**Server rack mover with a short lift**

**Who and why**
- Data-centre and cleanroom crews move loaded server cabinets with three or four people pushing. They want a walk-behind, battery-driven machine that one person can use.

**The load**
- 42U cabinets, 600 to 800 mm wide, 800 mm deep, 2,050 mm high, up to 2,000 kg, on their own castors.
- Underside of the base frame 50 to 130 mm above the floor.
- Take 100 kg at a light cabinet's front edge and raise that edge at least 30 mm, for door sills.

**Driving**
- 3 km/h; ramps up to 4°.
- 24 V supply, 1 kW rated drive.
- Swing a cabinet on the spot in front of its bay.
- Stop and hold by itself, also on the ramp, when let go or when power fails.
- Never trap the driver against a wall.
- Handles stand a 400 N pull.

**Size and mass, without cabinet**
- At most 1,500 mm long, 800 mm wide and 1,500 mm high.
- 300 kg, for raised floors and goods lifts.

**Energy**
- Two hours of level driving with a full cabinet.
- Batteries exchanged by hand, nothing over 15 kg.
- Recharge within 10 hours from 100 to 240 V mains.

**Environment**
- Clean rooms: no oil leaks, and outer surfaces that stand daily wiping.
- IP41.

**Making**
- 60 a year, in a sheet-metal and machine shop.
- No dies or moulds; assembly by hand in small lots.

The designer's answer:

**1. Push the cabinet, don't carry it**

A full cabinet's centre lies about 530 mm beyond load wheels that stand just in front of it. Carried, it tips with 2,000 × 9.81 × 0.53 = 10.4 kN m. A 300 kg machine with all its mass 900 mm away resists with 2.6 kN m. Legs beside an 800 mm cabinet would break the width limit and collide with neighbouring racks. So the cabinet stays on its castors and the machine is a tug. A toe raises only a light cabinet's front.

**2. Force for the ramp**

- Machine and cabinet, about 2,340 kg on 4°: 1,600 N. Rolling resistance at an assumed 2%: 460 N. Together 2,060 N, or 258 N m on a 250 mm wheel.
- A 1 kW motor with 3.8 N m rated and 8.2 N m peak, through 40:1 at 92%, gives 140 and 302 N m. The level asks 57 N m. The ramp uses short-time torque, within the hub reducer's 350 N m.
- 2,550 rpm / 40 on that wheel is 3.0 km/h.
- A spring-applied 8 N m brake holds 320 N m at the wheel; the ramp asks 200.

**3. Grip without more mass**

The machine alone puts an estimated 2,030 N on its drive wheel, too little for the ramp. To reach 3,600 to 4,100 N by ballast alone would take 160 to 210 kg more over the wheel. Instead, the lift's strut slants at 32°. Its line crosses the mast pivot's height 179 mm behind the drive wheel, so (900 − 179) / 900 = 80% of its lift presses that wheel down. With the lift up, the wheel carries an estimated 3,600 to 4,100 N. Five 15 mm plates, 35 kg, stand ahead of the wheel's axle.

**4. A lift that gives way**

A rigid jack would have to take whatever a heavy cabinet puts on the toe where the floor bends. The strut is therefore a self-locking 6 kN screw actuator in line with a 4,200 N gas spring. Hydraulics lose because of oil. With the lift down the strut lifts 4,200 × 0.52 = 2,180 N. Less 460 N for mast and arms, about 1,700 N reaches the toe, against 981 N asked. Under a heavier cabinet the spring compresses.

**5. A mast that follows the ramp**

A mast fixed to both machine and cabinet would lift a wheel by 900 × tan 4° = 63 mm where the floor bends. So the carriage floats 24 mm down and 100 mm up on two size 20 rails, and the mast pitches 7° back and 4.5° forward about a low pin. A coil spring preloaded to 390 N m keeps it upright. The strut only pushes; its upper pin has 50 mm of free slot.

The toe adjusts by 85 mm. Four arms extend 100 mm each for wider cabinets. The lowest strap passes in front of both posts and tows. With an 800 mm cabinet and the mast fully forward it comes 27 mm inside the housing's rear edges, so these are cut 42 mm deep.

The toe's back is 12 mm thick. With 2,500 N at the toe's very end and the whole moment on the 126 mm left beside the slots at their upper ends, it sees 2,500 × 148 / (126 × 12² / 6) = 122 MPa, a margin of 2.9; 8 mm would leave 1.25. Its M10 bolts are 25 mm long, to fill their thread.

The lower tensioner stays 28 mm above the housing with the carriage on its lower stop and the mast upright. Set 15 mm lower, it would leave a finger only 13 mm.

**6. Steering by hand**

Power steering would add a motor and its faults. Turning on the spot asks about 4,100 N × 0.5 × 20 mm = 41 N m, or 100 N per hand on grips 0.4 m apart. The tiller therefore turns the wheel directly, ±90° between rubber buffers.

Two 30209 taper bearings, with pressure centres about 130 mm apart, carry the shaft. With 2,050 N sideways at the floor, the lower one sees roughly 7 kN, a tenth of its static rating. They sit in a C45 housing under a 15 mm S355 bridge.

**7. Standing upright alone**

Load wheels 320 mm apart leave a narrow base. Fixed castors between the drive wheel and the load wheels would lift the drive wheel over a ramp's top. Both castors stand on one sprung swing axle, so neither rises alone. They only touch the level floor, and yield 16 mm.

**8. Driver's safety**

- Driving works only between 45° and 72° of tiller tilt, seen by a sensor. A second sensor must see the upright tiller first, which exposes a stuck one.
- A gas spring raises the released tiller.
- Nose first, the controller allows 1 km/h.
- A belly button reverses the drive. The stop button cuts contactor and lift.

**9. Skin, frame and processes**

- Covers are 2 mm 304, laser-cut, folded and polished. Painted covers would chip and shed under daily wiping.
- The frame is laser-cut S235 and S355, 4 to 15 mm, tabbed so that it locates itself for welding, then powder coated.
- Rail and carriage plates are 16 mm 6061-T6, milled loose and bolted on, so the welded tower needs no milling.
- Shafts and housings are turned; bearing seats are ground.
- The two throttle paddles are printed in nylon, since moulds are out.

**10. Energy and cables**

Two 24 V, 40 Ah packs hold 1.92 kWh at 11 kg each; one pack of that size would exceed 15 kg. The on-board 10 A charger fills 80 Ah in about 8 hours.

The tiller harness runs down the hollow steering shaft. Steered cables rise from a split clamp on the wheel carrier and loop freely to another on the bulkhead, so turning never tugs a terminal.

**Bought parts**

Wheel drive and brake, wheels, castors, bearings, rails, actuator, gas springs, packs, controller, charger, switches, strap tensioners.

**Assembly**

1. Weld and coat the chassis; add ballast, load wheels and swing axle.
2. Build steering head and wheel drive on a bench; raise them into the bridge.
3. Fit charger, lamps, electrics plate and housing walls.
4. Build rails, carriage, mast and toe on a bench; pin the strut's foot, bolt the lift to the tower, pin the strut's head.
5. Fit packs, deck insert, hinge bracket and tiller.
6. Set the castor stops on a level floor.
7. Slide the drive shell on from the front; add cowl and lid.

For service, the shell slides off forward with the tiller in place. The packs lift out under the lid.

**Check against the brief**

- Length 1,317 mm over the toe with the tiller upright: met. With the tiller fully lowered it is about 1,615 mm: missed.
- Width 721 mm with arms out and the tiller upright: met. With the tiller fully lowered at full lock it is about 880 mm: missed. Does the buyer need both limits with the tiller down?
- Height 1,305 mm with the mast at its top stop: met.
- Mass 300 kg: missed. The estimate is 338 kg, of which 35 kg is ballast kept for grip; load-wheel brakes and the electrics' hood come on top. Can the buyer's floors and lifts bear that?
- Speed 3 km/h, 24 V, 1 kW: met by calculation with the cabinet first. Nose first the speed is missed, as anti-trapping allows only 1 km/h. Is that enough for the buyer?
- Ramp 4°: torque met for short climbs; motor heating to be tested. Grip needs an estimated friction of 0.45 climbing with the cabinet first, when the cabinet's resistance presses the drive wheel down further, and 0.47 to hold, to be tested. With the cabinet trailing it needs up to 0.69, so that direction is missed. Can the buyer always climb cabinet first?
- 100 kg at the toe: met, with about 1,700 N against 981. Front edge rises 650 × sin 3.8° = 43 mm against 30: met.
- Cabinet undersides: met; with the lift down the toe's top sets from about 35 to 120 mm.
- Cabinet widths 600 to 800 mm: arm travel met, as 600 + 2 × 100 = 800 mm; the lowest strap clears the housing by 42 − 27 = 15 mm.
- Turning on the spot: ±90° lock met; hand force to be tested.
- Stop and hold: brake torque met; grip as above. The hold on the ramp is missed, as it hangs on one wheel's grip. Spring-applied brakes on the load wheels must share it; their torque, the load on those wheels and the room beside them are still to be worked out.
- Anti-trapping: met by calculation on the level. From 3 km/h, on a friction of 0.5, a full cabinet would take 0.36 m to stop, and at 30° of tilt the belly button would lead the nose by only 60 mm. At 1 km/h, with an assumed 0.1 s for switch and brake, stopping takes 0.04 + 0.28 × 0.1 = 0.07 m, and at 45° the button, 490 mm above the hinge, leads by 60 + 490 × (sin 45° − sin 30°) = 160 mm. Nose first down a ramp it is missed, as stopping takes at least 0.17 m, so the cabinet must lead there; both to be tested.
- Handle load 400 N: to be tested.
- Two hours: 459 N × 0.83 m/s = 380 W; at 70% efficiency about 3.5 hours, to be tested.
- Pack mass 11 kg against 15: met. Charging 80 Ah / 10 A = 8 hours against 10, from 100 to 240 V: met.
- Wiping: met on the polished covers; the painted mast and the foam grips are to be tested.
- Oil: there are no hydraulics, but the seals of reducer and gas springs are to be tested for leaks.
- No dies or moulds of its own: met.
- 60 a year, assembled by hand: not shown; the shop's hours per machine must be reckoned first.
- IP41: missed for the 1 mm probe, which passes the vents and open underside; drip protection to be tested. The electrics plate needs a closed hood, tested for heat, with the lid's front stiffener moved out of its way; electric parts outside it need IP41 of their own.

Weak spots:

- Spinning the tyre at full lock against a cabinet that can't move may mark the lower rail carriages. The controller must cap the drive torque there, at a value to be derived from the carriages' static rating before release.
- The toe can lift more than 100 kg, so a carriage sensor and the actuator's current must stop the lift when a heavier front rises. The sensor's place and the current that marks 100 kg are still to be worked out and tried.

The model below doesn't have the load-wheel brakes, the electrics' hood, the IP41 parts outside it, the carriage sensor or the torque cap yet; they hold up its release.

design.py (build123d, millimetres) builds the pieces and their assembly, and ends with product, the parts list, where each made piece names the folder of its shop programs. Its other words: bodies: what moves as one, the first standing still; joins: how the copies of a body hold; joints: a tree, each at 0 in the pose drawn; holds_by: the pair that keeps a setting, or hand, or load; stops: copies that meet at the end of a range; loops: pins that close a linkage; couples: gears, screws, belts and cables; followers: pushed along until they touch; rolls: how it runs on the floor; springs: their two ends; cables: drawn only; order: each copy with the way it comes from, and how far; show: about six seconds of the product at work; along: threaded on before the wire is fixed; bends: pressed aside as the other moves; in_place: wound, tied or threaded where it sits; carries: the load of its use; yearly: how many are made in a year; spec: the ratings, loads, sizes and flows of such a product; drives: what moves each axis; tools: tool points with their payload; unit: two parts of one bought reducer or screw. Part 1 of 7:

FILE: design.py
"""Walk-behind server rack mover in stainless steel: one steered drive wheel under a tiller, two load wheels, and a mast with a short lift.

x runs to the right, y from the nose to the cabinet, z up. Steered pieces use u (across) and v (rearward) from the steering axis.
"""

import math

from build123d import *


# ---------------------------------------------------------------- standard sizes
CLEAR = {3: 3.4, 4: 4.5, 5: 5.5, 6: 6.6, 8: 9, 10: 11, 12: 13}  # ISO 273 clearance holes
PITCH = {3: 0.5, 4: 0.7, 5: 0.8, 6: 1, 8: 1.25, 10: 1.5, 12: 1.75}  # ISO 261 coarse threads
CAP_HEAD = {3: (5.5, 2.5), 4: (7, 3), 5: (8.5, 4), 6: (10, 5), 8: (13, 6), 10: (16, 8)}  # ISO 4762: head, key
HEX_HEAD = {8: (13, 5.3), 10: (16, 6.4), 12: (18, 7.5)}  # ISO 4017: flats, height
BUTTON_HEAD = {4: (7.6, 2.2, 2.5), 5: (9.5, 2.75, 3), 6: (10.5, 3.3, 4), 8: (14, 4.4, 5)}  # ISO 7380: head, height, key
CLINCH_HOLE, CLINCH_D, CLINCH_H, CLINCH_SHANK = 5.4, 7.9, 2, 0.9  # M4 self-clinching nut
CIRCLIP_GROOVE, CIRCLIP_SLOT, CIRCLIP_T = 19, 1.3, 1.2  # DIN 471 for a 20 mm shaft
PANEL_HOLE, BUTTON_HOLE, TOGGLE_HOLE, GAUGE_HOLE = 22.3, 19.2, 12.2, 52.4  # IEC 60947 22 mm switch, 19 mm button, 12 mm toggle, 52 mm gauge
TAB_PLAY = 0.2  # tab in its slot
LEAD_IN = 1  # chamfer on shafts and bores
EDGE_BREAK = 0.3  # brushed onto the cut edges of pieces too large to tumble

# ---------------------------------------------------------------- drive shell
SKIN = 2  # polished sheet
NOSE_HALF, NOSE_END = 280, 489
DECK_Z, DECK_R = 550, 16
CREASE_Z, SLOPE_ANGLE = 342, 26
KICK_Z, KICK_OUT = 88, 7  # the hem flares forward
CHIN_Z, CHIN_END, SILL_Z = 55, 130, 30  # the lower edge rises toward the nose
DECK_FRONT = (DECK_Z - CREASE_Z) * math.tan(math.radians(SLOPE_ANGLE))
NOSE_LINE = [(NOSE_END, DECK_Z), (DECK_FRONT, DECK_Z, DECK_R), (0, CREASE_Z), (0, KICK_Z), (-KICK_OUT, CHIN_Z)]
KEY_X, GAUGE_X, TOGGLE_X, FITTING_Z = -218, 200, 248, 482
DECK_SCREWS = [(side * x, y) for side in (-1, 1) for x, y in ((180, 150), (180, 230), (212, 305))]
INSERT_R, INSERT_PLAY = 85, 0.5  # the deck's middle stays under the steering plate when the shell slides off forward
INSERT_SCREWS, INSERT_RESTS = [(-68, 330), (68, 330)], [(-48, 157), (48, 157)]  # no screw stands under the steering plate: there the insert only lies on its posts
DECK_POSTS = DECK_SCREWS + INSERT_SCREWS + INSERT_RESTS
DECK_HOLE = 100  # round the steering hub
DECK_SEAL_D, DECK_SEAL_T, DECK_GAP = 130, 5, 3.5  # the steering plate squeezes the foam ring by 30%
SHELL_SCREWS = [(183, 58), (462, 300)]
VENT_Y, VENT_Z, VENT_PITCH, VENTS, VENT_L, VENT_W = 292, 422, 20, 6, 70, 7
INLET_AT, CONNECTOR_L = (92, 279), 26
INLET_D, INLET_L, INLET_PITCH, CONNECTOR_D, CONNECTOR_THREAD, GLAND_L = 25, 28, 1.5, 16, 12, 10  # the mains lead unscrews from its inlet in the chassis
POCKET_X, POCKET_Z0, POCKET_Z1 = 335, 40, 170
POCKET_FRONT, POCKET_KNEE, POCKET_END = 258, 305, 472
POCKET_OPENING = (315, 468, 160)  # from y, to y, height
COWL_HALF, COWL_FOOT, COWL_START, COWL_RISE = 255, 368, 388, 18
COWL_Z = DECK_Z + SKIN + COWL_RISE
COWL_LINE = [(NOSE_END, COWL_Z), (COWL_START + COWL_RISE, COWL_Z), (COWL_START, DECK_Z + SKIN), (COWL_FOOT, DECK_Z + SKIN)]
BEACON_AT, BEACON_D, BEACON_BASE, BEACON_LENS = (55, 447), 48, 54, 52
BEACON_SPIGOT, BEACON_PCD, BEACON_THREAD = 10, 30, 10
COWL_SCREWS = [(x, COWL_FOOT + 8) for x in (-230, 0, 230)]
HATCH_HALF, HATCH_FRONT = 240, 392  # under the cowl: the way to the charger and the shell's plug
SADDLE_Y, SADDLE_Z = 220, (430, 325)  # centres of the upper and the lower cable saddle
SADDLE_R, SADDLE_W, SADDLE_ANGLE, SADDLE_TAIL, SADDLE_LIP = 80, 60, 60, 12, 36

# ---------------------------------------------------------------- battery housing
HOUSE_HALF, HOUSE_FRONT, HOUSE_BACK, HOUSE_TOP = 330, 490, 1200, 695
HOUSE_IN = HOUSE_HALF - SKIN
SKIRT_Z, FOOT_Z, FOOT_START, FOOT_KNEE = 126, 85, 1020, 1045
HOUSE_CHAMFER = 74
LID_END, LID_R, LID_LIP = 985, 18, 36
LEDGE_W, LEDGE_FROM = 25, 525  # the lid's seat
FRONT_FLANGE, BACK_FLANGE = 30, 68
STIFFENER_Y, STIFFENER_WEB, STIFFENER_LEG = (508, 930), 32, 18
MAST_GAP, MAST_OPENING = 4, 1044
APRON_HALF, APRON_LAP, APRON_T = 140, 11, 3  # a rubber flap shuts the room that the mast pitches into
STRAP_WAY_DEEP, STRAP_WAY_PLAY = 42, 15  # the lower strap's way through the back wall runs on into both sides: with the widest cabinet and the mast fully forward the strap comes 27 deep
SIDE_FRONT_SCREWS = [(509, 252), (509, 505)]
SIDE_BACK_SCREW, SIDE_LATCH = (1180, 178), (1142, 582)
SIDE_FLOOR_SCREWS = [(y, 151) for y in (560, 780, 1000)]
SIDE_PORTS = [(1142, 637, 10), (1142, 618, 4)]  # y, z, diameter
GLOW_Y, GLOW_Z, GLOW_PITCH, GLOWS, GLOW_D = 820, 174, 27, 10, 10
FRONT_SCREWS = [(x, 590) for x in (-180, 0, 180)]
TOP_SCREW_X, TOP_SCREW_Y = 200, 1027  # back cover to the tower
HANDLE_X, HANDLE_Y, HANDLE_SPAN, HANDLE_H, HANDLE_BAR = 275, 835, 112, 46, 17

# ---------------------------------------------------------------- chassis
PLATE, HEAVY = 6, 12  # plate thicknesses
SHELL_IN, SHELL_GAP = NOSE_HALF - SKIN, 1  # the shell slides over the chassis with this play a side
SPACER_D, SPACER_T = 20, 0.9  # bevelled pads under the shell's screws
FRAME_OUT = SHELL_IN - SHELL_GAP
FRAME_IN = FRAME_OUT - PLATE
FRAME_FRONT, FRAME_SILL, FRAME_TOP = 14, 40, 660
FLOOR_T, FLOOR_FLANGE = 4, 38
FLOOR_Z = SKIRT_Z + FLOOR_T
BULKHEAD_Y, BULKHEAD_TOP = HOUSE_FRONT + SKIN, 681
BULKHEAD_TABS, TAB_L = (220, 390), 60
BRIDGE_FRONT, BRIDGE_TOP, BRIDGE_T = 126, 468, 15
BRIDGE_TABS, BRIDGE_WINDOW = (190, 420), (150, 400, 160, 110)  # tab centres; x, y, width and length of the cable window
TIE_Z, TIE_H = 275, 120
BALLAST_L, BALLAST_Z, BALLAST_T, BALLASTS, BALLAST_BOLT_X = 400, (222, 372), 15, 5, 170
TOWER_Y, TOWER_T, TOWER_BEND, TOWER_FLANGE, TOWER_TABS = 996, 8, 12, 42, (260, 580)
TOWER_BACK, TOWER_TOP = TOWER_Y + TOWER_T, HOUSE_TOP - SKIN
LUG_TAB = 20
WHEEL_D, WHEEL_W, WHEEL_HUB, WHEEL_RIM, WHEEL_BOSS, WHEEL_SEAT, WHEEL_BEARING = 150, 50, 60, 130, 57, 47, 14  # load wheel
WHEEL_X, WHEEL_Y, WHEEL_PLAY, WHEEL_LUG_T, WHEEL_LUG_TOP, WHEEL_TAB_Z = 160, 1115, 1, 10, 290, 210
WHEEL_GAP = WHEEL_HUB + WHEEL_PLAY
WHEEL_LUGS = [side * WHEEL_X + end * (WHEEL_GAP + WHEEL_LUG_T) / 2 for side in (-1, 1) for end in (-1, 1)]
AXLE_X = WHEEL_X + WHEEL_GAP / 2 + WHEEL_LUG_T
PIN_BORE, PIN_D, PIN_TAIL = 20, 19.96, 2.5  # axles and hinge pin
AXLE_L, AXLE_STUB = WHEEL_GAP + 2 * WHEEL_LUG_T + 2 * LEAD_IN, 16
FLAG_W, FLAG_REACH = 30, 36  # the welded flag that keeps an axle still
# Both stabiliser castors stand on one swing axle. Its springs are held preloaded by two stop bolts, which are set so that the castors just touch the level floor:
# they take nothing off the drive wheel, yet either one stands firm up to 1100 N, which is a side pull of 350 N at the grips.
CASTOR_X, CASTOR_Y, CASTOR_SPRING_X = 252, 398, 215
CASTOR_D, CASTOR_W, CASTOR_H, CASTOR_TRAIL, CASTOR_HUB, CASTOR_T, CASTOR_RACE = 75, 25, 100, 30, 32, 2.5, 9
SWING_Y, SWING_RANGE, SWING_D, SWING_LUG_X, SWING_PLAY = 570, 5.5, 28, 255, 0.3  # the castors rise 16; the top of a 4 degree ramp asks 11
CASTOR_HEAD, CASTOR_STUD, CASTOR_STUD_L, CASTOR_ARM_X, CASTOR_ARM_END = 50, 12, 30, (185, 240, 269), 30  # inner edge, outer edge at the axle and at the castor
CASTOR_SPRING = {"wire": 5, "outer": 50, "active_coils": 6, "free_length": 117, "fitted_length": 70}  # 550 N, 12 N/mm
CASTOR_ARM_TOP, GUIDE_D, GUIDE_WALL, STOP_BOLT, STOP_BOLT_L = CASTOR_H + HEAVY, 30, 4, 10, 120
SHELF_REACH, SHELF_W, SHELF_T, SHELF_SLOT, SHELF_Z = 30, 110, 8, (12, 22), CASTOR_ARM_TOP + CASTOR_SPRING["fitted_length"]
DECK_POST_D, DECK_POST_H = 14, DECK_Z - SKIN - BRIDGE_TOP
EARTH_AT, EARTH_TAIL = (0, 840), 30  # antistatic strap, and the length of it that trails on the floor

# ---------------------------------------------------------------- packs and electrics
PACK_X, PACK_Y, PACK_W, PACK_L, PACK_H = 140, 772, 170, 260, 200  # 24 V 40 Ah, lithium iron phosphate
PAN_T, PAN_H, PAN_PLAY = 3, 35, 0.7
PACK_Z = FLOOR_Z + PAN_T
PACK_TOP, PACK_FRONT, PACK_SOCKET_Z = PACK_Z + PACK_H, PACK_Y - PACK_L / 2, 270
PACK_BAR_IN, PACK_BAR_W, PACK_BAR_T = 150, 40, 10  # each bar lies with its tip on a pack and its heel on the side frame
CLAMP_POST_X, CLAMP_POST_Y, CLAMP_POST_D, CLAMP_POST_PILOT = 247, 750, 20, 12
CLAMP_POST_H = PACK_TOP - FLOOR_Z - 4  # the bar meets the pack well before the post
PANEL_W, PANEL_H, PANEL_Z = 510, 280, 540  # electrics plate
PANEL_Y = BULKHEAD_Y + 2 * PLATE
PANEL_SCREWS = [(side * 243, z) for side in (-1, 1) for z in (420, 528)]
FOOT_T = 4.5  # mounting feet of the electric units
UNITS = {  # x, z, width, height, depth, screw places
    "controller": (-140, 612, 170, 120, 56, [(u, w) for u in (-77, 77) for w in (-52, 52)]),
    "contactor": (-190, 458, 76, 70, 60, [(-32, 0), (32, 0)]),
    "breaker": (-105, 458, 70, 74, 58, [(-29, 0), (29, 0)]),
    "converter": (185, 642, 86, 50, 28, [(-37, 0), (37, 0)]),
    "sounder": (190, 565, 84, 56, 30, [(-36, 0), (36, 0)]),
}
MOTOR_PLUG, FEEDBACK_PITCH = (-55, -35, 72), 20  # on the controller's face
DIN_X, DIN_Z, DIN_L, DIN_W, DIN_H = 95, 455, 300, 35, 7.5  # EN 60715 top-hat rail
DIN_SCREW_X = (DIN_X - DIN_L / 2 + 8, DIN_X + DIN_L / 2 - 8)
BLOCK_X, BLOCK_W, BLOCK_H, BLOCK_DEEP = (-20, 20), 36, 66, 46  # plus and minus distribution blocks
MCB_X, MCB_W, MCB_H, MCB_DEEP = 50, 17.5, 82, 70  # DIN 43880, one module
STRIP_X, STRIP_WAYS, STRIP_PITCH = 143, 20, 8  # rail terminals
BOARD_X, BOARD_Z, BOARD_L, BOARD_W, BOARD_T, BOARD_INSET, BOARD_LIFT = 42, 625, 140, 90, 1.6, 5, 10
BOARD_HOLES = [(a * (BOARD_L / 2 - BOARD_INSET), b * (BOARD_W / 2 - BOARD_INSET)) for a in (-1, 1) for b in (-1, 1)]
BOARD_PLUGS = {"J1": -28, "J2": 0, "J3": 30, "J4": -50}  # along the lower edge
BOARD_PLUG_EDGE = 10
BONDING_AT, LUG_SHEET, LUG_REACH = (0, 404), 0.8, 18  # the mains earth on the chassis
COMB_X, COMB_Z, COMB_T, CROSSING_Z = (-130, 222), (360, 420), 20, 376  # the cables cross the bulkhead side by side in a split clamp
COMB_BOLT_X, COMB_SCREWS = (-120, -38, 50, 110, 212), [(x, 410) for x in (-80, 80, 190)]
COMB_GRIP = 0.92  # a clamp's bore in cable diameters: bolted shut, it squeezes the jacket
POWER_D, MOTOR_CABLE_D, FEEDBACK_D, HARNESS_D, MAINS_D, BOWDEN_D = 7.5, 14, 7, 8, 9, 5  # 16 mm2, 3 x 10 mm2, 12 cores, 16 cores, 3 x 1.5 mm2, brake release
WAYS = {"harness": 1, "actuator": 2, "upright sensor": 3, "drive sensor": 4, "release": 5, "plus": 6, "minus": 8, "beacon": 9, "controller": 10, "charger": 11, "converter": 12,
        "steering sensor": 13, "key": 14, "left lamp": 15, "sounder": 16, "gauge": 17, "right lamp": 19}  # a cable of several cores is drawn to one of its rail terminals
CROSSINGS = {"key": 4, "harness": HARNESS_D, "upright sensor": 3, "drive sensor": 3, "beacon": 4, "charger": 7, "steering sensor": 4, "gauge": 4}  # diameters of the cables from the nose
CLIP_BORE, CLIP_T, CLIP_W, CLIP_SCREW = 4, 1.2, 10, 10  # P-clips
SHELL_LEADS, SHELL_PLUG_Y = {"key": (240, 128), "gauge": (256, 120)}, 405  # the key's and the gauge's leads run under the deck to a plug on the bridge
RELEASE_X, RELEASE_Z, RELEASE_OUT, RELEASE_L, RELEASE_HUB, RELEASE_RANGE = -170, 640, 22, 120, 20, 90  # the brake's release lever, under the lid
RELEASE_FEET, RELEASE_WIRE_ANGLE, BOWDEN_X = [(-38, -12), (26, 12)], 66, -55
CHARGER_X, CHARGER_Y, CHARGER = -135, 428, (200, 100, 55)
CHARGER_SCREWS = [(u, w) for u in (-93, 93) for w in (-25, 25)]
LAMP_X, LAMP_L, LAMP_W, LAMP_H, LAMP_SCREW, LAMP_LENS = 304, 260, 26, 52, 138, (220, 14)

# ---------------------------------------------------------------- steering
STEER_Y, STEER_ANGLE, STEER_LOCK = 215, -25, 90
BEARING_BORE, BEARING_OD, BEARING_T, BEARING_CONE, BEARING_CUP = 45, 85, 20.75, 19, 16  # ISO 355 30209
CARRIER_Z, CARRIER_U, CARRIER_HALF, CARRIER_R, CARRIER_TAB_V = 290, 48, 70, 96, 40
HANGER_V, HANGER_Z, HANGER_W, HANGER_T, HANGER_HOLE = 50, 264, 32, 3, 20  # holds the harness off the tyre
TONGUE_U, TONGUE_END, TONGUE_RIM, TONGUE_WINDOW = (-68, 62), 150, (10, 14), 88  # carries the split clamp from which the steering loops rise
GRIP_COMB_V, LOOP_V, GRIP_COMB_BOLT_U, GRIP_COMB_SCREWS = 108, 122, (-58, -11, 46), [(u, 143) for u in (-42, 30)]
LOOP_FEET = {"feedback": (-44, FEEDBACK_D), "motor": (-27, MOTOR_CABLE_D), "release": (0, BOWDEN_D), "harness": (12, HARNESS_D), "upright sensor": (24, 3), "drive sensor": (32, 3)}  # u, diameter
SHAFT_Z = CARRIER_Z + HEAVY
SHAFT_BORE, SHAFT_PILOT, SHAFT_PILOT_H, SHAFT_FLANGE, SHAFT_FLANGE_H, SHAFT_PCD = 22, 40, 8, 84, 21, 64
SHOULDER_D = 60
V_RING_BORE, V_RING_W, V_RING_FITTED = 81, 9.3, 9  # V-ring V-85A, 11 wide when free: it is stretched on, and its lip is bent back by the housing
LOWER_BEARING_Z, UPPER_BEARING_Z = 336, BRIDGE_TOP - BEARING_CUP
CONE_SEAT_D, SLIDING_SEAT_D, CUP_SEAT_D = 45.02, 44.98, 84.97  # m6, g6 for the cone that the nut sets, and N7
WAIST_D, WAIST_RAMP, WAIST = 44, 3, (LOWER_BEARING_Z + BEARING_CONE + 2, UPPER_BEARING_Z - 2)  # between the seats
HOUSING_Z, HOUSING_D, HOUSING_BORE, HOUSING_SPIGOT, HOUSING_PCD = 324, 130, 76, 95, 111
NUT_PITCH, THREAD_RELIEF, RELIEF_DEPTH = 1.5, 3, 1.2  # DIN 981 locknuts KM9 and KM7
HUB_Z, HUB_D, HUB_BORE, HUB_SEAT_D, HUB_STEP, HUB_SPIGOT, HUB_PCD = 486, 90, 40, 39.93, 80, 54, 74
TOP_THREAD, SHAFT_TOP = 35, 572
KEY_W, KEY_H, KEY_L, KEY_DEPTH, KEY_RISE, KEY_Z = 12, 8, 50, 5, 3.3, 520  # DIN 6885 A
STOP_ARM_T, STOP_ARM_W, STOP_ARM_R, STOP_RING_R, CAM_R, CAM_ANGLE = 10, 24, 105, 52, 62, 40
STOP_Z = HUB_Z + STOP_ARM_T / 2
BUFFER_X, BUFFER_D, BUFFER_H, LUG_W, LUG_H, LUG_T = 88, 25, 20, 36, 40, 12
BUFFER_LUG_Y = STEER_Y - STOP_ARM_W / 2 - BUFFER_H - LUG_T
SENSOR_GAP, SENSOR_LUG_Y = 1, 138  # the gap is set by the sensor's thread and nut
DISC_D, DISC_Z = 240, DECK_Z + DECK_GAP
DISC_TOP = DISC_Z + PLATE

# ---------------------------------------------------------------- wheel drive, measured along its axle from the tyre's middle
TYRE_D, TYRE_W, TYRE_SEAT, RIM_BORE, RIM_WEB = 250, 80, 214, 198, (-4, 6)
DRUM_D, DRUM_END, DRUM_FLANGE, WHEEL_PCD = 140, -54, 180, 160
SPINDLE_D, SPINDLE_FLANGE, SPINDLE_FLANGE_T, SPINDLE_PCD = 70, 182, 16, 160
MOTOR_D, MOTOR_L, MOTOR_PCD, MOTOR_SHAFT, ROTOR_D = 130, 86, 116, 14, 62
MOTOR_END = CARRIER_U + MOTOR_L
BRAKE_D, BRAKE_L, BRAKE_PCD, BRAKE_DISC, BRAKE_HUB = 103, 42.8, 90, 7, 30  # 8 N m
BRAKE_ARM_PIVOT, BRAKE_ARM_TIP, BRAKE_ARM_Z, BRAKE_ARM_RANGE = 58, 90, 26, 12
DOWEL_D, DOWEL_L, MOTOR_PLAY = 10, 24, 1  # a dowel places the reducer, and the reducer's pilot the motor
DIAMOND_D, DIAMOND_L, DIAMOND_LAND, DIAMOND_ANGLE = 9.9, 12, 2, 30  # a diamond pin clocks the reducer; its hole may lie 0.28 nearer to the dowel's or further off
DIAMOND_SEAT, DIAMOND_SHANK, DIAMOND_SHANK_L = 6, 6.02, 10  # H7 and p6: pressed in up to its shoulder
ENCODER_D, ENCODER_L, ENCODER_SCREW = 40, 18, 26
RATIO, MOTOR_RPM, MOTOR_TORQUE, MOTOR_PEAK, GEAR_EFFICIENCY = 40, 2550, 3.8, 8.2, 0.92  # 1 kW

# ---------------------------------------------------------------- hinge bracket
CHEEK_U, CHEEK_TAB, CHEEK_SCREW = 67, (-45, 5), (-68, 600)
BRACKET_FRONT, BRACKET_BACK, BRACKET_KINK, BRACKET_TOP, BRACKET_LEAN = -86, 45, 622, 787, 3.5
BRACKET_T, BACK_T, BACK_TOP = 4, 3, 778
FACE_L = (BRACKET_TOP - BRACKET_KINK) / math.cos(math.radians(BRACKET_LEAN))
BRACKET_TOP_V = BRACKET_FRONT + FACE_L * math.sin(math.radians(BRACKET_LEAN))
CHEEK_TOP = 828
UPPER_COVER_W, LOWER_COVER_W, NOTCH_W, NOTCH_DEPTH = 144, 150, 34, 40
FRAME_NOTCH_W, FRAME_SILL_H = 84, FACE_L - NOTCH_DEPTH + 0.5  # room to push the spring's pin in
UPPER_COVER_SCREWS = [(side * 57, h) for side in (-1, 1) for h in (18, 146)]  # up the leaning face from the kink
LOWER_COVER_SCREWS = [(-57, 600), (57, 600), (-38, 569), (0, 569), (38, 569)]
HINGE_V, HINGE_Z, TILLER_RANGE = -38, 805, 80
HINGE_TUBE_D, HINGE_TUBE_HALF = 30, 65
BUSH_OD, BUSH_L, BUSH_FLANGE, BUSH_T = 23, 21.5, 30, 1.5
STOP_R, STOP_ANGLE, STOP_ROD_D, STOP_SLEEVE_D, STOP_SLEEVE_L = 43, -10, 12, 20, 16
EAR_U, EAR_T, EAR_BOSS, EAR_REACH, EAR_RISE, EAR_TAIL = 54, 8, 21, 52, 75, 15  # a thicker tail would hide the cam's end from its sensor
DRIVE_TILT = (45, 72)  # driving is allowed only while a sensor sees the cam on the right ear; from 45 degrees the belly button is 160 ahead of the nose
TILT_CAM_R, TILT_SENSOR_R, TILT_SENSOR_ANGLE, SENSOR_PLATE_U = 38, 33, -118, 36  # a second sensor sees the cam when the tiller is upright
SPRING_LOW, SPRING_HIGH = (-71, 757), (-15, 993)  # eyes of the gas spring
SPRING_TUBE, SPRING_BODY, SPRING_ROD, SPRING_EYE, SPRING_EYE_T, SPRING_END, SPRING_PIN = 18, 122, 8, 16, 10, 20, 8
SPRING_STROKE, SPRING_SPARE = 80, 8  # it still pushes when the tiller is upright
SPRING_LUG_U, SPRING_LUG_T, SPRING_LUG_R = 5.5, 4, 9
SPRING_FORK = SPRING_LUG_U + SPRING_LUG_T

# ---------------------------------------------------------------- tiller
COLUMN_HALF, COLUMN_FRONT, COLUMN_Z0, COLUMN_Z1 = 64, -53, 826, 1166
COLUMN_LIP = 24
HEAD_HALF, HEAD_BACK, HEAD_TOP, HEAD_T, HEAD_R = 42, 25, 1270, 3, 4
HEAD_Z = COLUMN_Z1 + SKIN
HEAD_LIP = 24
COVER_SCREWS = [(side * 50, z) for side in (-1, 1) for z in (842, 990, 1138)]
HEAD_SCREWS = [(side * 30, 1256) for side in (-1, 1)]
COVER_SEAM, SEAM_W = 1212, 1
SPRING_SLOT_W, SPRING_SLOT_TOP = 32, 942
GRIP_V, GRIP_TOP, GRIP_LOW, GRIP_REACH, GRIP_R, GRIP_SLANT = -20, 1208, 1008, 192, 50, 25
GRIP_D, GRIP_WALL, SLEEVE_D = 22, 2, 28
GRIP_PLUG_D, GRIP_PLUG_L = 17.8, 18
# Only the upper end of a grip has a fit. Its lower end is a tang, screwed through a slot to a bar across the column, which takes up what bending and welding leave.
SPIGOT_D, SPIGOT_L, NECK_D, NECK_W, NECK_AT = 15.9, 24, 12, 8.5, 14  # it goes in with anti-seize paste, and a set screw, driven from the front, stands in its neck
DOUBLER_D, DOUBLER_BORE, DOUBLER_T = 30, 16, 23  # the spigot's socket, welded behind the sheet and then reamed
TANG_D, TANG_FLAT, TANG_END, TANG_SCREW_U, TANG_PLAY, GRIP_GAP = 20, 6, 17, 27, 1.5, 2
GRIP_BAR_T, GRIP_BAR_H, GRIP_BAR_SLOT = 10, 26, (11, 14)
TANG_WASHER_D, TANG_WASHER_T = 23, 4  # DIN 6340 M8, thick enough to bridge the slot
GRIP_FOOT, GRIP_BAR_V = COLUMN_HALF + GRIP_GAP, GRIP_V - TANG_FLAT
GRIP_CORNER = GRIP_REACH - GRIP_R + GRIP_R * math.tan(math.radians(45 + GRIP_SLANT / 2))
GRIP_HEEL = GRIP_CORNER - (GRIP_TOP - GRIP_LOW) * math.tan(math.radians(GRIP_SLANT))
BRACE_T, BRACE_Z0, BRACE_Z1, BRACE_TIP = 4, 1092, 1136, (3, 13)  # the tip lies on the tube, this far past its upper bend
SLEEVE_SPLIT, SLEEVE_NOTCH = 1, 2  # the two sleeves butt just above the brace, and the lower one is notched round it
BRACE_HOLES = [(97, 1121, 20), (126, 1127, 14)]
PADDLE_R, PADDLE_LOBE, PADDLE_RISE, PADDLE_W, PADDLE_BOSS, PADDLE_BOSS_W, PADDLE_GAP = 33, 27, 22, 27, 52, 8, 1
THROTTLE_RANGE, THROTTLE_CRANK, THROTTLE_ROD_D, THROTTLE_ROD_IN, THROTTLE_THREAD, PADDLE_FLOOR = 30, 25, 6, 16, 9, 4
BELLY_V, MUSHROOM_D, MUSHROOM_H = -14, 40, 25
STOP_BUTTON_Z = 1038  # on the column's back, which is its top when driving
BUTTONS = [(-28, 1128), (28, 1128), (-28, 1072)]  # lift up, lift down, horn, on the column's back
SELECTOR_AT = (28, 1072)  # slow or fast
THROTTLE_SCREW_Z = (GRIP_TOP - 8, GRIP_TOP + 8)
HARNESS_U, HARNESS_CLIP_Z, HARNESS_BOW = -34, (865, 665), (-62, 745)  # a clip in the column, one in the bracket, and the slack between them

# ---------------------------------------------------------------- mast and lift
MAST_HALF, MAST_FRONT, MAST_TOP = 115, 1100, 1202
POST_W, POST_DEEP, POST_WALL, POST_R, CAP_T = 40, 50, 3, 5, 3
MAST_BACK, WEB_HALF, WEB_T, WEB_TOP = MAST_FRONT + POST_DEEP, MAST_HALF - POST_W, 4, 1198
POST_X = MAST_HALF - POST_W / 2
MAST_Z, WEB_Y, WEB_FOOT = 70, 1108, 600
# The carriage floats on its rails, and the mast pitches on it about a low pin. So the cabinet follows a ramp on its own castors at any height of the lift.
FLOAT_DROP, FLOAT_RISE = 24, 100  # a 4 degree ramp asks 21 down and 77 up, and the lift alone 95
PIVOT_Y, PIVOT_Z, PITCH_BACK, PITCH_FORWARD = 1085, 100, 7, 4.5  # with the lift fully up a 4 degree ramp asks 6 back and 4 forward
RAIL_X, RAIL_Z, RAIL_L, RAIL_W, RAIL_H, RAIL_PITCH, RAIL_HOLES, RAIL_SEAT = 50, 343, 400, 20, 17.5, 60, 7, 1  # size 20 profile rail
RAIL_SEAT_W, RAIL_SEAT_L, RAIL_SEAT_R = 20.1, RAIL_L + 16, 6.5
SLIDE_T, RAIL_PLATE_HALF, RAIL_PLATE_TOP = 16, 100, 660  # rail plate and carriage plate are milled loose and bolted
RAIL_PLATE_SCREWS = [(side * 82, z) for side in (-1, 1) for z in (170, 310, 450, 610)]
CARRIAGE_Z, CARRIAGE_H, CARRIAGE_W, CARRIAGE_L, CARRIAGE_HOLES = (210, 385), 30, 44, 77.5, (32, 36)
CARRIAGE_SEAT_W, CARRIAGE_SEAT_L, CARRIAGE_SEAT_R, CARRIAGE_SEAT, CARRIAGE_TOP = 47, 90, 11, 1, 435
CARRIAGE_HALF, CARRIAGE_TAPER = 110, (260, 330)  # the plate is wide from the pivot to above the lower carriages, where it steers the cabinet
RAIL_Y = TOWER_BACK + SLIDE_T - RAIL_SEAT
CARRIAGE_Y = RAIL_Y + CARRIAGE_H - CARRIAGE_SEAT
CARRIAGE_BACK = CARRIAGE_Y + SLIDE_T
FLOAT_STOP_Z, FLOAT_STOP_D, FLOAT_STOP_WALL, FLOAT_STOP_L, FLOAT_SLOT_W = 190, 20, 4.5, 40, 22  # a sleeve on the rail plate stands in a slot of the carriage plate
PIVOT_LUG_T, PIVOT_LUG_H, PIVOT_LUG_SCREW, PIVOT_EAR_T, PIVOT_EAR_R, LUG_THREAD = 20, 80, 28, 8, 18, 19
PIVOT_LUG_X, PIVOT_LUG_REACH = HINGE_TUBE_HALF - PIVOT_LUG_T / 2, PIVOT_Y - CARRIAGE_BACK
# One slanted strut carries the mast: the actuator, and in line with it a gas spring that gives way under a heavy cabinet.
# The strut's line meets the pivot's height 180 behind the drive wheel, so four fifths of what it lifts press that wheel down.
STRUT_FOOT, STRUT_ANGLE, STRUT_L, STRUT_WAY = (530, 185), 32, 678, (34, 215, 635)  # half width, foot and top of its way through tower and rail plate
LIFT, LIFT_DROP = 60, 6  # the actuator's stroke, which is 106 at the toe, and the part of it by which the toe sinks to run in under the cabinet
LIFT_UP = LIFT - LIFT_DROP
ACTUATOR_L, ACTUATOR_PIN, ACTUATOR_ROD, ACTUATOR_LUG, ACTUATOR_OFFSET, FORK_DEEP, FORK_W, LUG_BORE = 236, 12, 30, 32, 52, 17, 12.6, 12.2
ACTUATOR_FORCE, ACTUATOR_SPEED = 6000, 3  # N, mm/s
KEEL_END, KEEL_H, KEEL_TIP = PACK_Y, 30, 6  # the tail of the strut's lower lug, between the packs
OVER_KEEL = {"release": (605, 165), "left lamp": (620, 174)}  # y and z at which two leads cross it, under the strut
CUSHION_FORCE, CUSHION_STROKE, CUSHION_ROD, CUSHION_TUBE, CUSHION_EYE_L, CUSHION_EYE_D, CUSHION_EYE_T = 4200, 150, 20, 40, 70, 26, 15  # a ramp leaves it 18 to 93 compressed
STRUT_THREAD, STRUT_PITCH, STRUT_THREAD_L, STRUT_NUT_H = 14, 1.5, 15, 7
LIFT_LUG_T, LIFT_LUG_R, LIFT_SLOT_W, LOST_MOTION = 8, 16, 12.4, 50  # the strut only pushes: its pin runs free when a ramp's top raises the cabinet
LIFT_LUG_X = (ACTUATOR_LUG - LIFT_LUG_T) / 2
MAST_RIB_T, MAST_RIB_H, MAST_RIB_Y, MAST_RIB_Z = 10, 80, 1128, 560
# A preloaded spring on a bolt holds the mast upright against the strut until a cabinet leans it back.
PITCH_SPRING = {"wire": 9, "outer": 58, "active_coils": 10, "free_length": 188, "fitted_length": 148}  # 390 N m; the bare mast asks 350
PITCH_Z, PITCH_BOLT, PITCH_BOLT_L, PITCH_BOLT_THREAD = 275, 12, 260, 49
PITCH_RIB_Y, PITCH_RIB_T, PITCH_RIB_H, PITCH_RIB_SLOT = 1101, 10, 90, (27, 38)
PITCH_BOSS_R, PITCH_BOSS_H, PITCH_BOSS_T, PITCH_BOSS_RISE, PITCH_BOSS_X = 60, 34, 12, 6, 20  # the washer rocks on two of these
PITCH_WASHER_D, PITCH_WASHER_T, PITCH_WASHER_Y = 56, 6, PITCH_RIB_Y + PITCH_RIB_T + PITCH_BOSS_RISE
PITCH_SPACER_D, PITCH_SPACER_WALL, PITCH_SPACER_L = 25, 6, PITCH_WASHER_Y - CARRIAGE_BACK
PITCH_SEAT_T, PITCH_SPIGOT_D, PITCH_PILOT_D, PITCH_GUIDE_BORE = 5, 38, 18, 12.2
PITCH_CAP_L, PITCH_CAP_BORE, PITCH_CAP_SINK = 45, 28, 19
PITCH_TRAVEL = (PITCH_Z - PIVOT_Z) * math.sin(math.radians(PITCH_BACK)) - (PITCH_WASHER_Y - PITCH_BOSS_R - PIVOT_Y) * (1 - math.cos(math.radians(PITCH_BACK)))
PITCH_GUIDE_L = round(2 * PITCH_SEAT_T + PITCH_SPRING["fitted_length"] - PITCH_CAP_L - PITCH_TRAVEL, 1)  # the cap meets it when the mast leans fully back
PITCH_BUFFER_X, PITCH_BUFFER_Z = 50, 307  # the rib meets them when the mast leans fully forward
RACK_HALF, RACK_FRONT, RACK_DEEP, RACK_Z, RACK_TOP = 300, 1245, 800, 130, 2050  # 19-inch cabinet, 42 units
RACK_BACK = RACK_FRONT + RACK_DEEP
RACK_WINDOW = (180, 280, 1950)  # half width, from z, to z
TOE_END, TOE_PAD_T, TOE_PAD_L, GUSSET_HALF, GUSSET_H = RACK_FRONT + 65, 3, 60, 100, 45
TOE_TRAVEL = 85  # the toe is set to the cabinet: with the lift down its top stands 35 to 120 off the floor
TOE_BOLT_X, TOE_BOLT_Z, TOE_SLOT_W, TOE_BACK_T, TOE_SEAT_T, TOE_RIM = 45, (195, 255), 10.5, 12, 10, 22
TOE_Z = RACK_Z - TOE_PAD_T
TOE_LOAD = 2500  # N: more than the gas spring lets the toe take from any cabinet
LEVELS = (795, 1122)
ARM_HALF, ARM_H, ARM_DEEP, ARM_WALL, ARM_R = 240, 50, 30, 2, 4
ARM_BOLT_X, ARM_TRAVEL, ARM_SLOT_W = 129, 100, 8.5  # the clamp bolts stand at the back
SIGHT_X, SIGHT_W, ARM_ROW, GUIDE_SCREW_X = (118, 160), 8, 14, 217  # two rows of slots and screws in the left arms' front
BAR_GROOVE_W, BAR_GROOVE_DEEP = 5, 3.5  # those screws run in the bar's grooves and keep it in
BAR_H, BAR_T, BAR_L, BAR_R, BAR_SCREW = 45, 25, 232, 2, 12
BAR_Y = MAST_BACK + ARM_DEEP - ARM_WALL - BAR_T / 2
CLAMP_D, CLAMP_T = 24, 2  # ISO 7093 M8
PAD_L, PAD_T, PAD_CARRIER_T, PAD_BEND = 73, 10, 8, 15
RIB_START, RIB_END, RIB_FRONT, RIB_SPAN = 22, 258, 1072, 56
SEAT_X0, SEAT_X1, SEAT_DEEP, SEAT_T, SEAT_BEND, SEAT_BOLT = 185, 265, 38, 6, 10, 38
RIB_BACK = MAST_FRONT + SEAT_DEEP  # between the post and the seat
SEAT_LOW, SEAT_HIGH, SEAT_HOLES = 48, 68, [(236, 58), (236, -38), (214, -38)]  # with the carriage on its lower stop, 28 stay between the lower seat and the housing (ISO 13854: 25)
SEAT_BOLT_Y = MAST_FRONT + 26
SPOOL_X, SPOOL_Y, SPOOL_D, ROLL_D = 315, 1105, 16, 38
STRAP_W, STRAP_T = 50, 2
STRAP_Z = (450, 767, 1068)  # at the cabinet's left side
RING_Z, RING_X, RING_L, RING_HALF, RING_WIRE = (803, 1078), -123, 48, 36, 6
RING_Y = MAST_FRONT - 5
STUD_D, STUD_HEAD, STUD_NECK, STUD_FOOT, STUD_CAP = 8, 16, 7, 1.5, 3
GUARD_T, GUARD_LEG, GUARD_H, GUARD_CORNER = 4, 48, 66, 4  # corner sleeves
STRAP_BRIDGE_H, STRAP_BRIDGE_DEEP, STRAP_BRIDGE_T = 74, 16, 3  # keeps the lower strap at its height on each post
STRAP_GUIDE_D, STRAP_GUIDE_LAP = 20, 5  # the webbing turns round a bar at each left arm's end
STRAP_GUIDE_AT = (-ARM_HALF - PAD_CARRIER_T + 0.5, BAR_Y - (BAR_T + STRAP_GUIDE_D) / 2)
STRAP_GUIDE_Z = [round((ring + 2 * side) / 3) for ring, side in zip(RING_Z, STRAP_Z[1:])]


# ================================================================ drawing aids
SIDES = (-1, 1)
UP, DOWN, LEFT, RIGHT, FRONT, BACK = (0, 0, 1), (0, 0, -1), (-1, 0, 0), (1, 0, 0), (0, -1, 0), (0, 1, 0)
LOW = (Align.CENTER, Align.CENTER, Align.MIN)
HIGH = (Align.CENTER, Align.CENTER, Align.MAX)
CUT = Mode.SUBTRACT


def polar(radius, angle, centre=(0, 0)):
    return centre[0] + radius * math.cos(math.radians(angle)), centre[1] + radius * math.sin(math.radians(angle))


def bolt_circle(diameter, count, start=0):
    return [polar(diameter / 2, start + 360 * k / count) for k in range(count)]


def grid(size, centre=(0, 0)):
    return [(centre[0] + a * size[0] / 2, centre[1] + b * size[1] / 2) for a in SIDES for b in SIDES]


def facing(point, way, x_dir=None):
    """A place at point whose z axis looks along way."""
    return Plane(origin=point, x_dir=x_dir, z_dir=way).location


def outline(*corners):
    """A flat shape through corners (u, v) or (u, v, radius)."""
    with BuildSketch() as shape:
        Polygon(*[corner[:2] for corner in corners], align=None)
        for u, v, radius in [corner for corner in corners if len(corner) > 2]:
            fillet(shape.vertices().sort_by_distance((u, v, 0))[0], radius)
    return shape.sketch


def mirrored(*corners):
    """A flat shape that is symmetric about u = 0, from the corners of its right half."""
    return outline(*corners, *[(-corner[0], *corner[1:]) for corner in reversed(corners)])


def window(u0, v0, u1, v1, radius=0):
    with BuildSketch() as shape:
        with Locations(((u0 + u1) / 2, (v0 + v1) / 2)):
            Rectangle(abs(u1 - u0), abs(v1 - v0))
        if radius:
            fillet(shape.vertices(), radius)
    return shape.sketch


def discs(diameter, places):
    with BuildSketch() as shape:
        with Locations(*places):
            Circle(diameter / 2)
    return shape.sketch


def slots(width, length, places):
    """Slots for tabs of that size."""
    with BuildSketch() as shape:
        with Locations(*places):
            Rectangle(width + TAB_PLAY, length + TAB_PLAY)
    return shape.sketch


def beside(line, gap):
    """The corners of the line that runs gap to the left of the given one."""
    ways = [(Vector(*b[:2]) - Vector(*a[:2])).normalized() for a, b in zip(line, line[1:])]
    lefts = [Vector(-way.Y, way.X) for way in ways]
    return [tuple(Vector(*p[:2]) + (a + b) * (gap / (1 + a.dot(b))))[:2] for p, a, b in zip(line, [lefts[0], *lefts], [*lefts, lefts[-1]])]


def bent(line, thickness, radius=None):
    """The section of bent sheet that lies to the left of the line; a corner's third number is its own inside radius."""
    other = beside(line, thickness)
    near, far = [line[0][:2]], [other[0]]
    for a, b, c, opposite in zip(line, line[1:], line[2:], other[1:]):
        inside = b[2] if len(b) > 2 else radius or thickness
        turns_left = (b[0] - a[0]) * (c[1] - b[1]) > (b[1] - a[1]) * (c[0] - b[0])
        near.append((*b[:2], inside + thickness * turns_left))
        far.append((*opposite, inside + thickness * (not turns_left)))
    return outline(*near, line[-1][:2], other[-1], *reversed(far))


def cut_edges(sheet, thickness=SKIN):
    """The edges that the laser leaves on both faces of a sheet piece, except at its screw holes."""
    normals = {}
    for face in sheet.faces():
        for edge in face.edges():
            screw_hole = edge.is_closed and 2 * edge.radius < CLEAR[8] + 0.5
            if not screw_hole and abs(edge.length - thickness) > 0.001:
                normals.setdefault(edge, []).append(face.normal_at(edge.center()))
    return [edge for edge, (one, other) in normals.items() if abs(one.dot(other)) < 0.5]


def rim_edges(plate, axis):
    """The outline of a flat plate, on both of its faces across that axis."""
    faces = plate.faces().filter_by(axis).sort_by(axis)
    return [edge for face in (faces[0], faces[-1]) for edge in face.outer_wire().edges()]


def chamfered(corners):
    """A turned contour (radius, z), in which a corner's third number is its chamfer."""
    points = []
    for k, corner in enumerate(corners):
        here = Vector(*corner[:2])
        ends = [Vector(*corners[k - 1][:2]), Vector(*corners[(k + 1) % len(corners)][:2])]
        points += [tuple(here + (end - here).normalized() * corner[2])[:2] for end in ends] if len(corner) > 2 else [corner]
    return points


def turned(*corners):
    """A solid of revolution about z."""
    with BuildPart() as body:
        with BuildSketch(Plane.XZ):
            Polygon(*chamfered(corners), align=None)
        revolve(axis=Axis.Z)
    return body.part


def rods(diameter, places, z0, z1):
    """Upright round bars, as bosses or holes."""
    with BuildPart() as bars:
        with Locations(*[(u, v, min(z0, z1)) for u, v in places]):
            Cylinder(diameter / 2, abs(z1 - z0), align=LOW)
    return bars.part


def block(x0, x1, y0, y1, z0, z1, radius=0):
    """A box between those faces, with its upright edges rounded."""
    with BuildPart() as body:
        with BuildSketch(Plane.XY.offset(min(z0, z1))):
            add(window(x0, y0, x1, y1, radius))
        extrude(amount=abs(z1 - z0))
    return body.part


def hexagon(flats, z0, z1):
    with BuildPart() as body:
        with BuildSketch(Plane.XY.offset(min(z0, z1))):
            RegularPolygon(flats / 2, 6, major_radius=False)
        extrude(amount=abs(z1 - z0))
    return body.part


# ================================================================ places that several pieces share
HINGE = (HINGE_V, HINGE_Z)
STOP_ROD_AT = polar(STOP_R, STOP_ANGLE, HINGE)
STOP_SPREAD = math.degrees(math.asin(STOP_SLEEVE_D / 2 / STOP_R))
HEEL_ANGLE, TAIL_ANGLE = STOP_ANGLE + STOP_SPREAD, STOP_ANGLE - STOP_SPREAD - TILLER_RANGE  # the ear's two stop faces; the cam begins at the tail's

TILT_SENSORS = [polar(TILT_SENSOR_R, angle, HINGE) for angle in (TILT_SENSOR_ANGLE, TAIL_ANGLE + DRIVE_TILT[0])]
LEANING_FACE = Plane((0, BRACKET_FRONT, BRACKET_KINK), RIGHT, (0, *polar(1, 180 - BRACKET_LEAN)))
SLOPE = Plane((0, (FITTING_Z - CREASE_Z) * math.tan(math.radians(SLOPE_ANGLE)), FITTING_Z), RIGHT, (0, *polar(1, 180 - SLOPE_ANGLE)))
HOUSING_BOLTS = bolt_circle(HOUSING_PCD, 6)
SHAFT_BOLTS = bolt_circle(SHAFT_PCD, 6, 30)
HUB_BOLTS = bolt_circle(HUB_PCD, 4, 45)
WHEEL_BOLTS = bolt_circle(WHEEL_PCD, 6)
SPINDLE_BOLTS = bolt_circle(SPINDLE_PCD, 6)
MOTOR_BOLTS = bolt_circle(MOTOR_PCD, 4, 45)
BRAKE_BOLTS = bolt_circle(BRAKE_PCD, 3, 90)
ENCODER_BOLTS = bolt_circle(2 * ENCODER_SCREW, 2)
BEACON_BOLTS = bolt_circle(BEACON_PCD, 2)
DOWELS = bolt_circle(SPINDLE_PCD, 2, 90)
BALLAST_BOLTS = [(side * BALLAST_BOLT_X, 0) for side in SIDES]
RAIL_BOLT_Z = [(k - (RAIL_HOLES - 1) / 2) * RAIL_PITCH for k in range(RAIL_HOLES)]
RAIL_BOLTS = [(side * RAIL_X, RAIL_Z + z) for side in SIDES for z in RAIL_BOLT_Z]
CARRIAGES = [(side * RAIL_X, z) for side in SIDES for z in CARRIAGE_Z]
CARRIAGE_BOLTS = [bolt for carriage in CARRIAGES for bolt in grid(CARRIAGE_HOLES, carriage)]
CHARGER_BOLTS = [(CHARGER_X + u, CHARGER_Y + w) for u, w in CHARGER_SCREWS]
LAMP_BOLTS = [(side * LAMP_X, GLOW_Y + end * LAMP_SCREW) for side in SIDES for end in SIDES]
HANDLE_BOLTS = [(side * HANDLE_X, HANDLE_Y + end * HANDLE_SPAN / 2) for side in SIDES for end in SIDES]
TOP_SCREWS = [(side * TOP_SCREW_X, TOP_SCREW_Y) for side in SIDES]
RELEASE_BOLTS = [(RELEASE_X + x, RELEASE_Z + z) for x, z in RELEASE_FEET]
RELEASE_WIRE = polar(RELEASE_HUB / 2, RELEASE_WIRE_ANGLE)  # its nipple on the lever: it draws 7 mm, and ends past centre
STRUT_HEAD = polar(STRUT_L, STRUT_ANGLE, STRUT_FOOT)
PITCH_BUFFERS = [(side * PITCH_BUFFER_X, PITCH_BUFFER_Z) for side in SIDES]
CLAMP_POSTS = [(side * CLAMP_POST_X, CLAMP_POST_Y) for side in SIDES]
PIVOT_LUG_BOLTS = grid((2 * PIVOT_LUG_X, 2 * PIVOT_LUG_SCREW), (0, PIVOT_Z))
TOE_BOLTS = [(side * TOE_BOLT_X, z) for side in SIDES for z in TOE_BOLT_Z]
UNIT_BOLTS = [(x + u, z + w) for x, z, *_, feet in UNITS.values() for u, w in feet]
TERMINAL_X = {way: STRIP_X + (number - (STRIP_WAYS + 1) / 2) * STRIP_PITCH for way, number in WAYS.items()}
MOTOR_CABLE_X = UNITS["controller"][0] - MOTOR_PLUG[0]
COMB_HOLES = [(MOTOR_CABLE_X, MOTOR_CABLE_D), (MOTOR_CABLE_X - FEEDBACK_PITCH, FEEDBACK_D), (BOWDEN_X, BOWDEN_D), *[(TERMINAL_X[way], d) for way, d in CROSSINGS.items()]]
CABLE_CLIPS = [(TERMINAL_X["steering sensor"], y) for y in (220, 320)]
CLIP_BOLTS = [(x - CLIP_SCREW, y) for x, y in CABLE_CLIPS]
DIN_BOLTS = [(x, DIN_Z) for x in DIN_SCREW_X]
BOARD_BOLTS = [(BOARD_X + u, BOARD_Z + w) for u, w in BOARD_HOLES]
SIDE_SCREWS = [*SIDE_FRONT_SCREWS, SIDE_BACK_SCREW, *SIDE_FLOOR_SCREWS]
SIDE_BACK_NUTS = [SIDE_BACK_SCREW, SIDE_LATCH]
SWING_Z, SWING_HALF = SKIRT_Z - PIVOT_LUG_REACH, SWING_LUG_X - PIVOT_LUG_T / 2 - BUSH_T - SWING_PLAY
SWING_LUG_BOLTS = grid((2 * SWING_LUG_X, 2 * PIVOT_LUG_SCREW), (0, SWING_Y))
SWING_COS, SWING_SIN = polar(1, SWING_RANGE)
GUIDE_L = round((SHELF_Z - SWING_Z - (SWING_Y - CASTOR_Y + GUIDE_D / 2) * SWING_SIN) / SWING_COS + SWING_Z - CASTOR_ARM_TOP, 1)  # it meets the shelf at the end of the swing
RING_HOOK = (STUD_D + RING_WIRE) / 2
STUD_X = RING_X + RING_L - RING_HOOK * math.hypot(RING_L, RING_HALF) / RING_HALF


# ================================================================ chassis: laser-cut plate, tabbed together and MIG welded
def make_side_frame(edge_break=EDGE_BREAK):
    top = BRIDGE_TOP
    with BuildPart() as frame:
        with BuildSketch(Plane.YZ):
            add(outline((FRAME_FRONT, CHIN_Z + 10, 5), (CHIN_END, FRAME_SILL), (POCKET_OPENING[0] + 5, FRAME_SILL, 8), (POCKET_OPENING[0] + 5, FLOOR_Z, 15),
                        (FOOT_START, FLOOR_Z, 8), (FOOT_START, FRAME_TOP, 8), (TOWER_Y - 25, FRAME_TOP, 15), (TOWER_Y - 170, PACK_TOP, 80), (BULKHEAD_Y + 150, PACK_TOP, 80),
                        (BULKHEAD_Y + 25, top, 15), (SLOPE.origin.Y + 10, top, 10), (FRAME_FRONT, CREASE_Z + 5, 10)))
            add(window(130, 170, 325, 340, 30), mode=CUT)
            add(window(VENT_Y - VENT_L / 2 - 10, 365, VENT_Y + VENT_L / 2 + 10, 430, 20), mode=CUT)  # behind the vents
            add(window(600, 185, 930, 275, 30), mode=CUT)
            add(slots(PLATE, TAB_L, [(BULKHEAD_Y + PLATE / 2, z) for z in BULKHEAD_TABS]), mode=CUT)
            add(slots(TOWER_T, TAB_L, [(TOWER_Y + TOWER_T / 2, z) for z in TOWER_TABS]), mode=CUT)
            add(slots(2 * HEAVY, TAB_L, [(FRAME_FRONT, TIE_Z)]), mode=CUT)
            add(slots(TAB_L, 2 * BRIDGE_T, [(y, top) for y in BRIDGE_TABS]), mode=CUT)
            add(slots(TAB_L, SHELF_T, [(CASTOR_Y, SHELF_Z + SHELF_T / 2)]), mode=CUT)
            add(discs(5, SHELL_SCREWS), mode=CUT)
            add(discs(INLET_D, [INLET_AT]), mode=CUT)
        extrude(amount=PLATE / 2, both=True)
        if edge_break:
            chamfer(rim_edges(frame.part, Axis.X), edge_break)
    return frame.part


def make_bulkhead():
    with BuildPart() as bulkhead:
        with BuildSketch(Plane.XZ):
            add(mirrored((FRAME_IN, FLOOR_Z), (FRAME_IN, BULKHEAD_TOP, 15)))
            with Locations(*[(0, z) for z in BULKHEAD_TABS]):
                Rectangle(2 * FRAME_OUT, TAB_L)
            add(window(-215, 185, 215, 395, 30), mode=CUT)  # cable way
            add(window(-215, 490, 215, 565, 20), mode=CUT)
            add(discs(4, FRONT_SCREWS), mode=CUT)
            add(discs(5, COMB_SCREWS), mode=CUT)
            add(discs(6, PANEL_SCREWS), mode=CUT)
        extrude(amount=-PLATE)
    return bulkhead.part


def clamp_half(ends, split, edge, cables, bolts):
    """One half of a split cable clamp, flat: grooves along the line of the split, and bolt holes across it."""
    with BuildPart() as half:
        with BuildSketch():
            add(outline((ends[0], split), (ends[1], split), (ends[1], edge, 4), (ends[0], edge, 4)))
            for at, d in cables:
                add(discs(round(COMB_GRIP * d, 1), [(at, split)]), mode=CUT)
        extrude(amount=COMB_T)
        with Locations(*[facing((at, (split + edge) / 2, COMB_T / 2), BACK) for at in bolts]):
            Cylinder(CLEAR[5] / 2, abs(edge - split), mode=CUT)
    return half.part


def make_cable_comb():
    """The fixed half of the clamp that takes the steering's tug off the terminals."""
    with BuildPart() as comb:
        add(clamp_half(COMB_X, CROSSING_Z, COMB_Z[1], COMB_HOLES, COMB_BOLT_X))
        add(rods(CLEAR[5], COMB_SCREWS, 0, COMB_T), mode=CUT)
    return comb.part


def make_cable_clamp():
    return clamp_half(COMB_X, CROSSING_Z, COMB_Z[0], COMB_HOLES, COMB_BOLT_X)


def make_front_tie():
    with BuildPart() as tie:
        with BuildSketch(Plane.XZ):
            Rectangle(2 * FRAME_IN, TIE_H)
            Rectangle(2 * FRAME_OUT, TAB_L)
            add(discs(10, BALLAST_BOLTS), mode=CUT)
        extrude(amount=-HEAVY)
    return tie.part


def make_ballast_plate():
    with BuildPart() as plate:
        with BuildSketch(Plane.XZ):
            add(window(-BALLAST_L / 2, BALLAST_Z[0] - TIE_Z, BALLAST_L / 2, BALLAST_Z[1] - TIE_Z, 8))
            add(discs(CLEAR[10], BALLAST_BOLTS), mode=CUT)
        extrude(amount=-BALLAST_T)
    return plate.part


def make_bridge():
    x, y, width, length = BRIDGE_WINDOW
    with BuildPart() as bridge:
        with BuildSketch():
            add(window(-FRAME_IN, BRIDGE_FRONT, FRAME_IN, BULKHEAD_Y))
            with Locations(*[(0, tab) for tab in BRIDGE_TABS]):
                Rectangle(2 * FRAME_OUT, TAB_L)
            with Locations((x, y)):  # cable way
                RectangleRounded(width, length, 25, mode=CUT)
            with Locations((CHARGER_X, CHARGER_Y)):  # air for the charger
                RectangleRounded(width, CHARGER[1] - 20, 25, mode=CUT)
            with Locations((0, STEER_Y)):
                Circle(HOUSING_SPIGOT / 2 + 0.2, mode=CUT)
                add(discs(CLEAR[8], HOUSING_BOLTS), mode=CUT)
            add(slots(LUG_TAB, LUG_T, [(side * BUFFER_X, BUFFER_LUG_Y + LUG_T / 2) for side in SIDES] + [(0, SENSOR_LUG_Y + LUG_T / 2)]), mode=CUT)
            add(discs(8, DECK_POSTS), mode=CUT)
            add(discs(4, CHARGER_BOLTS + CLIP_BOLTS), mode=CUT)
            add(discs(5, [BONDING_AT]), mode=CUT)
        extrude(amount=-BRIDGE_T)
    return bridge.part
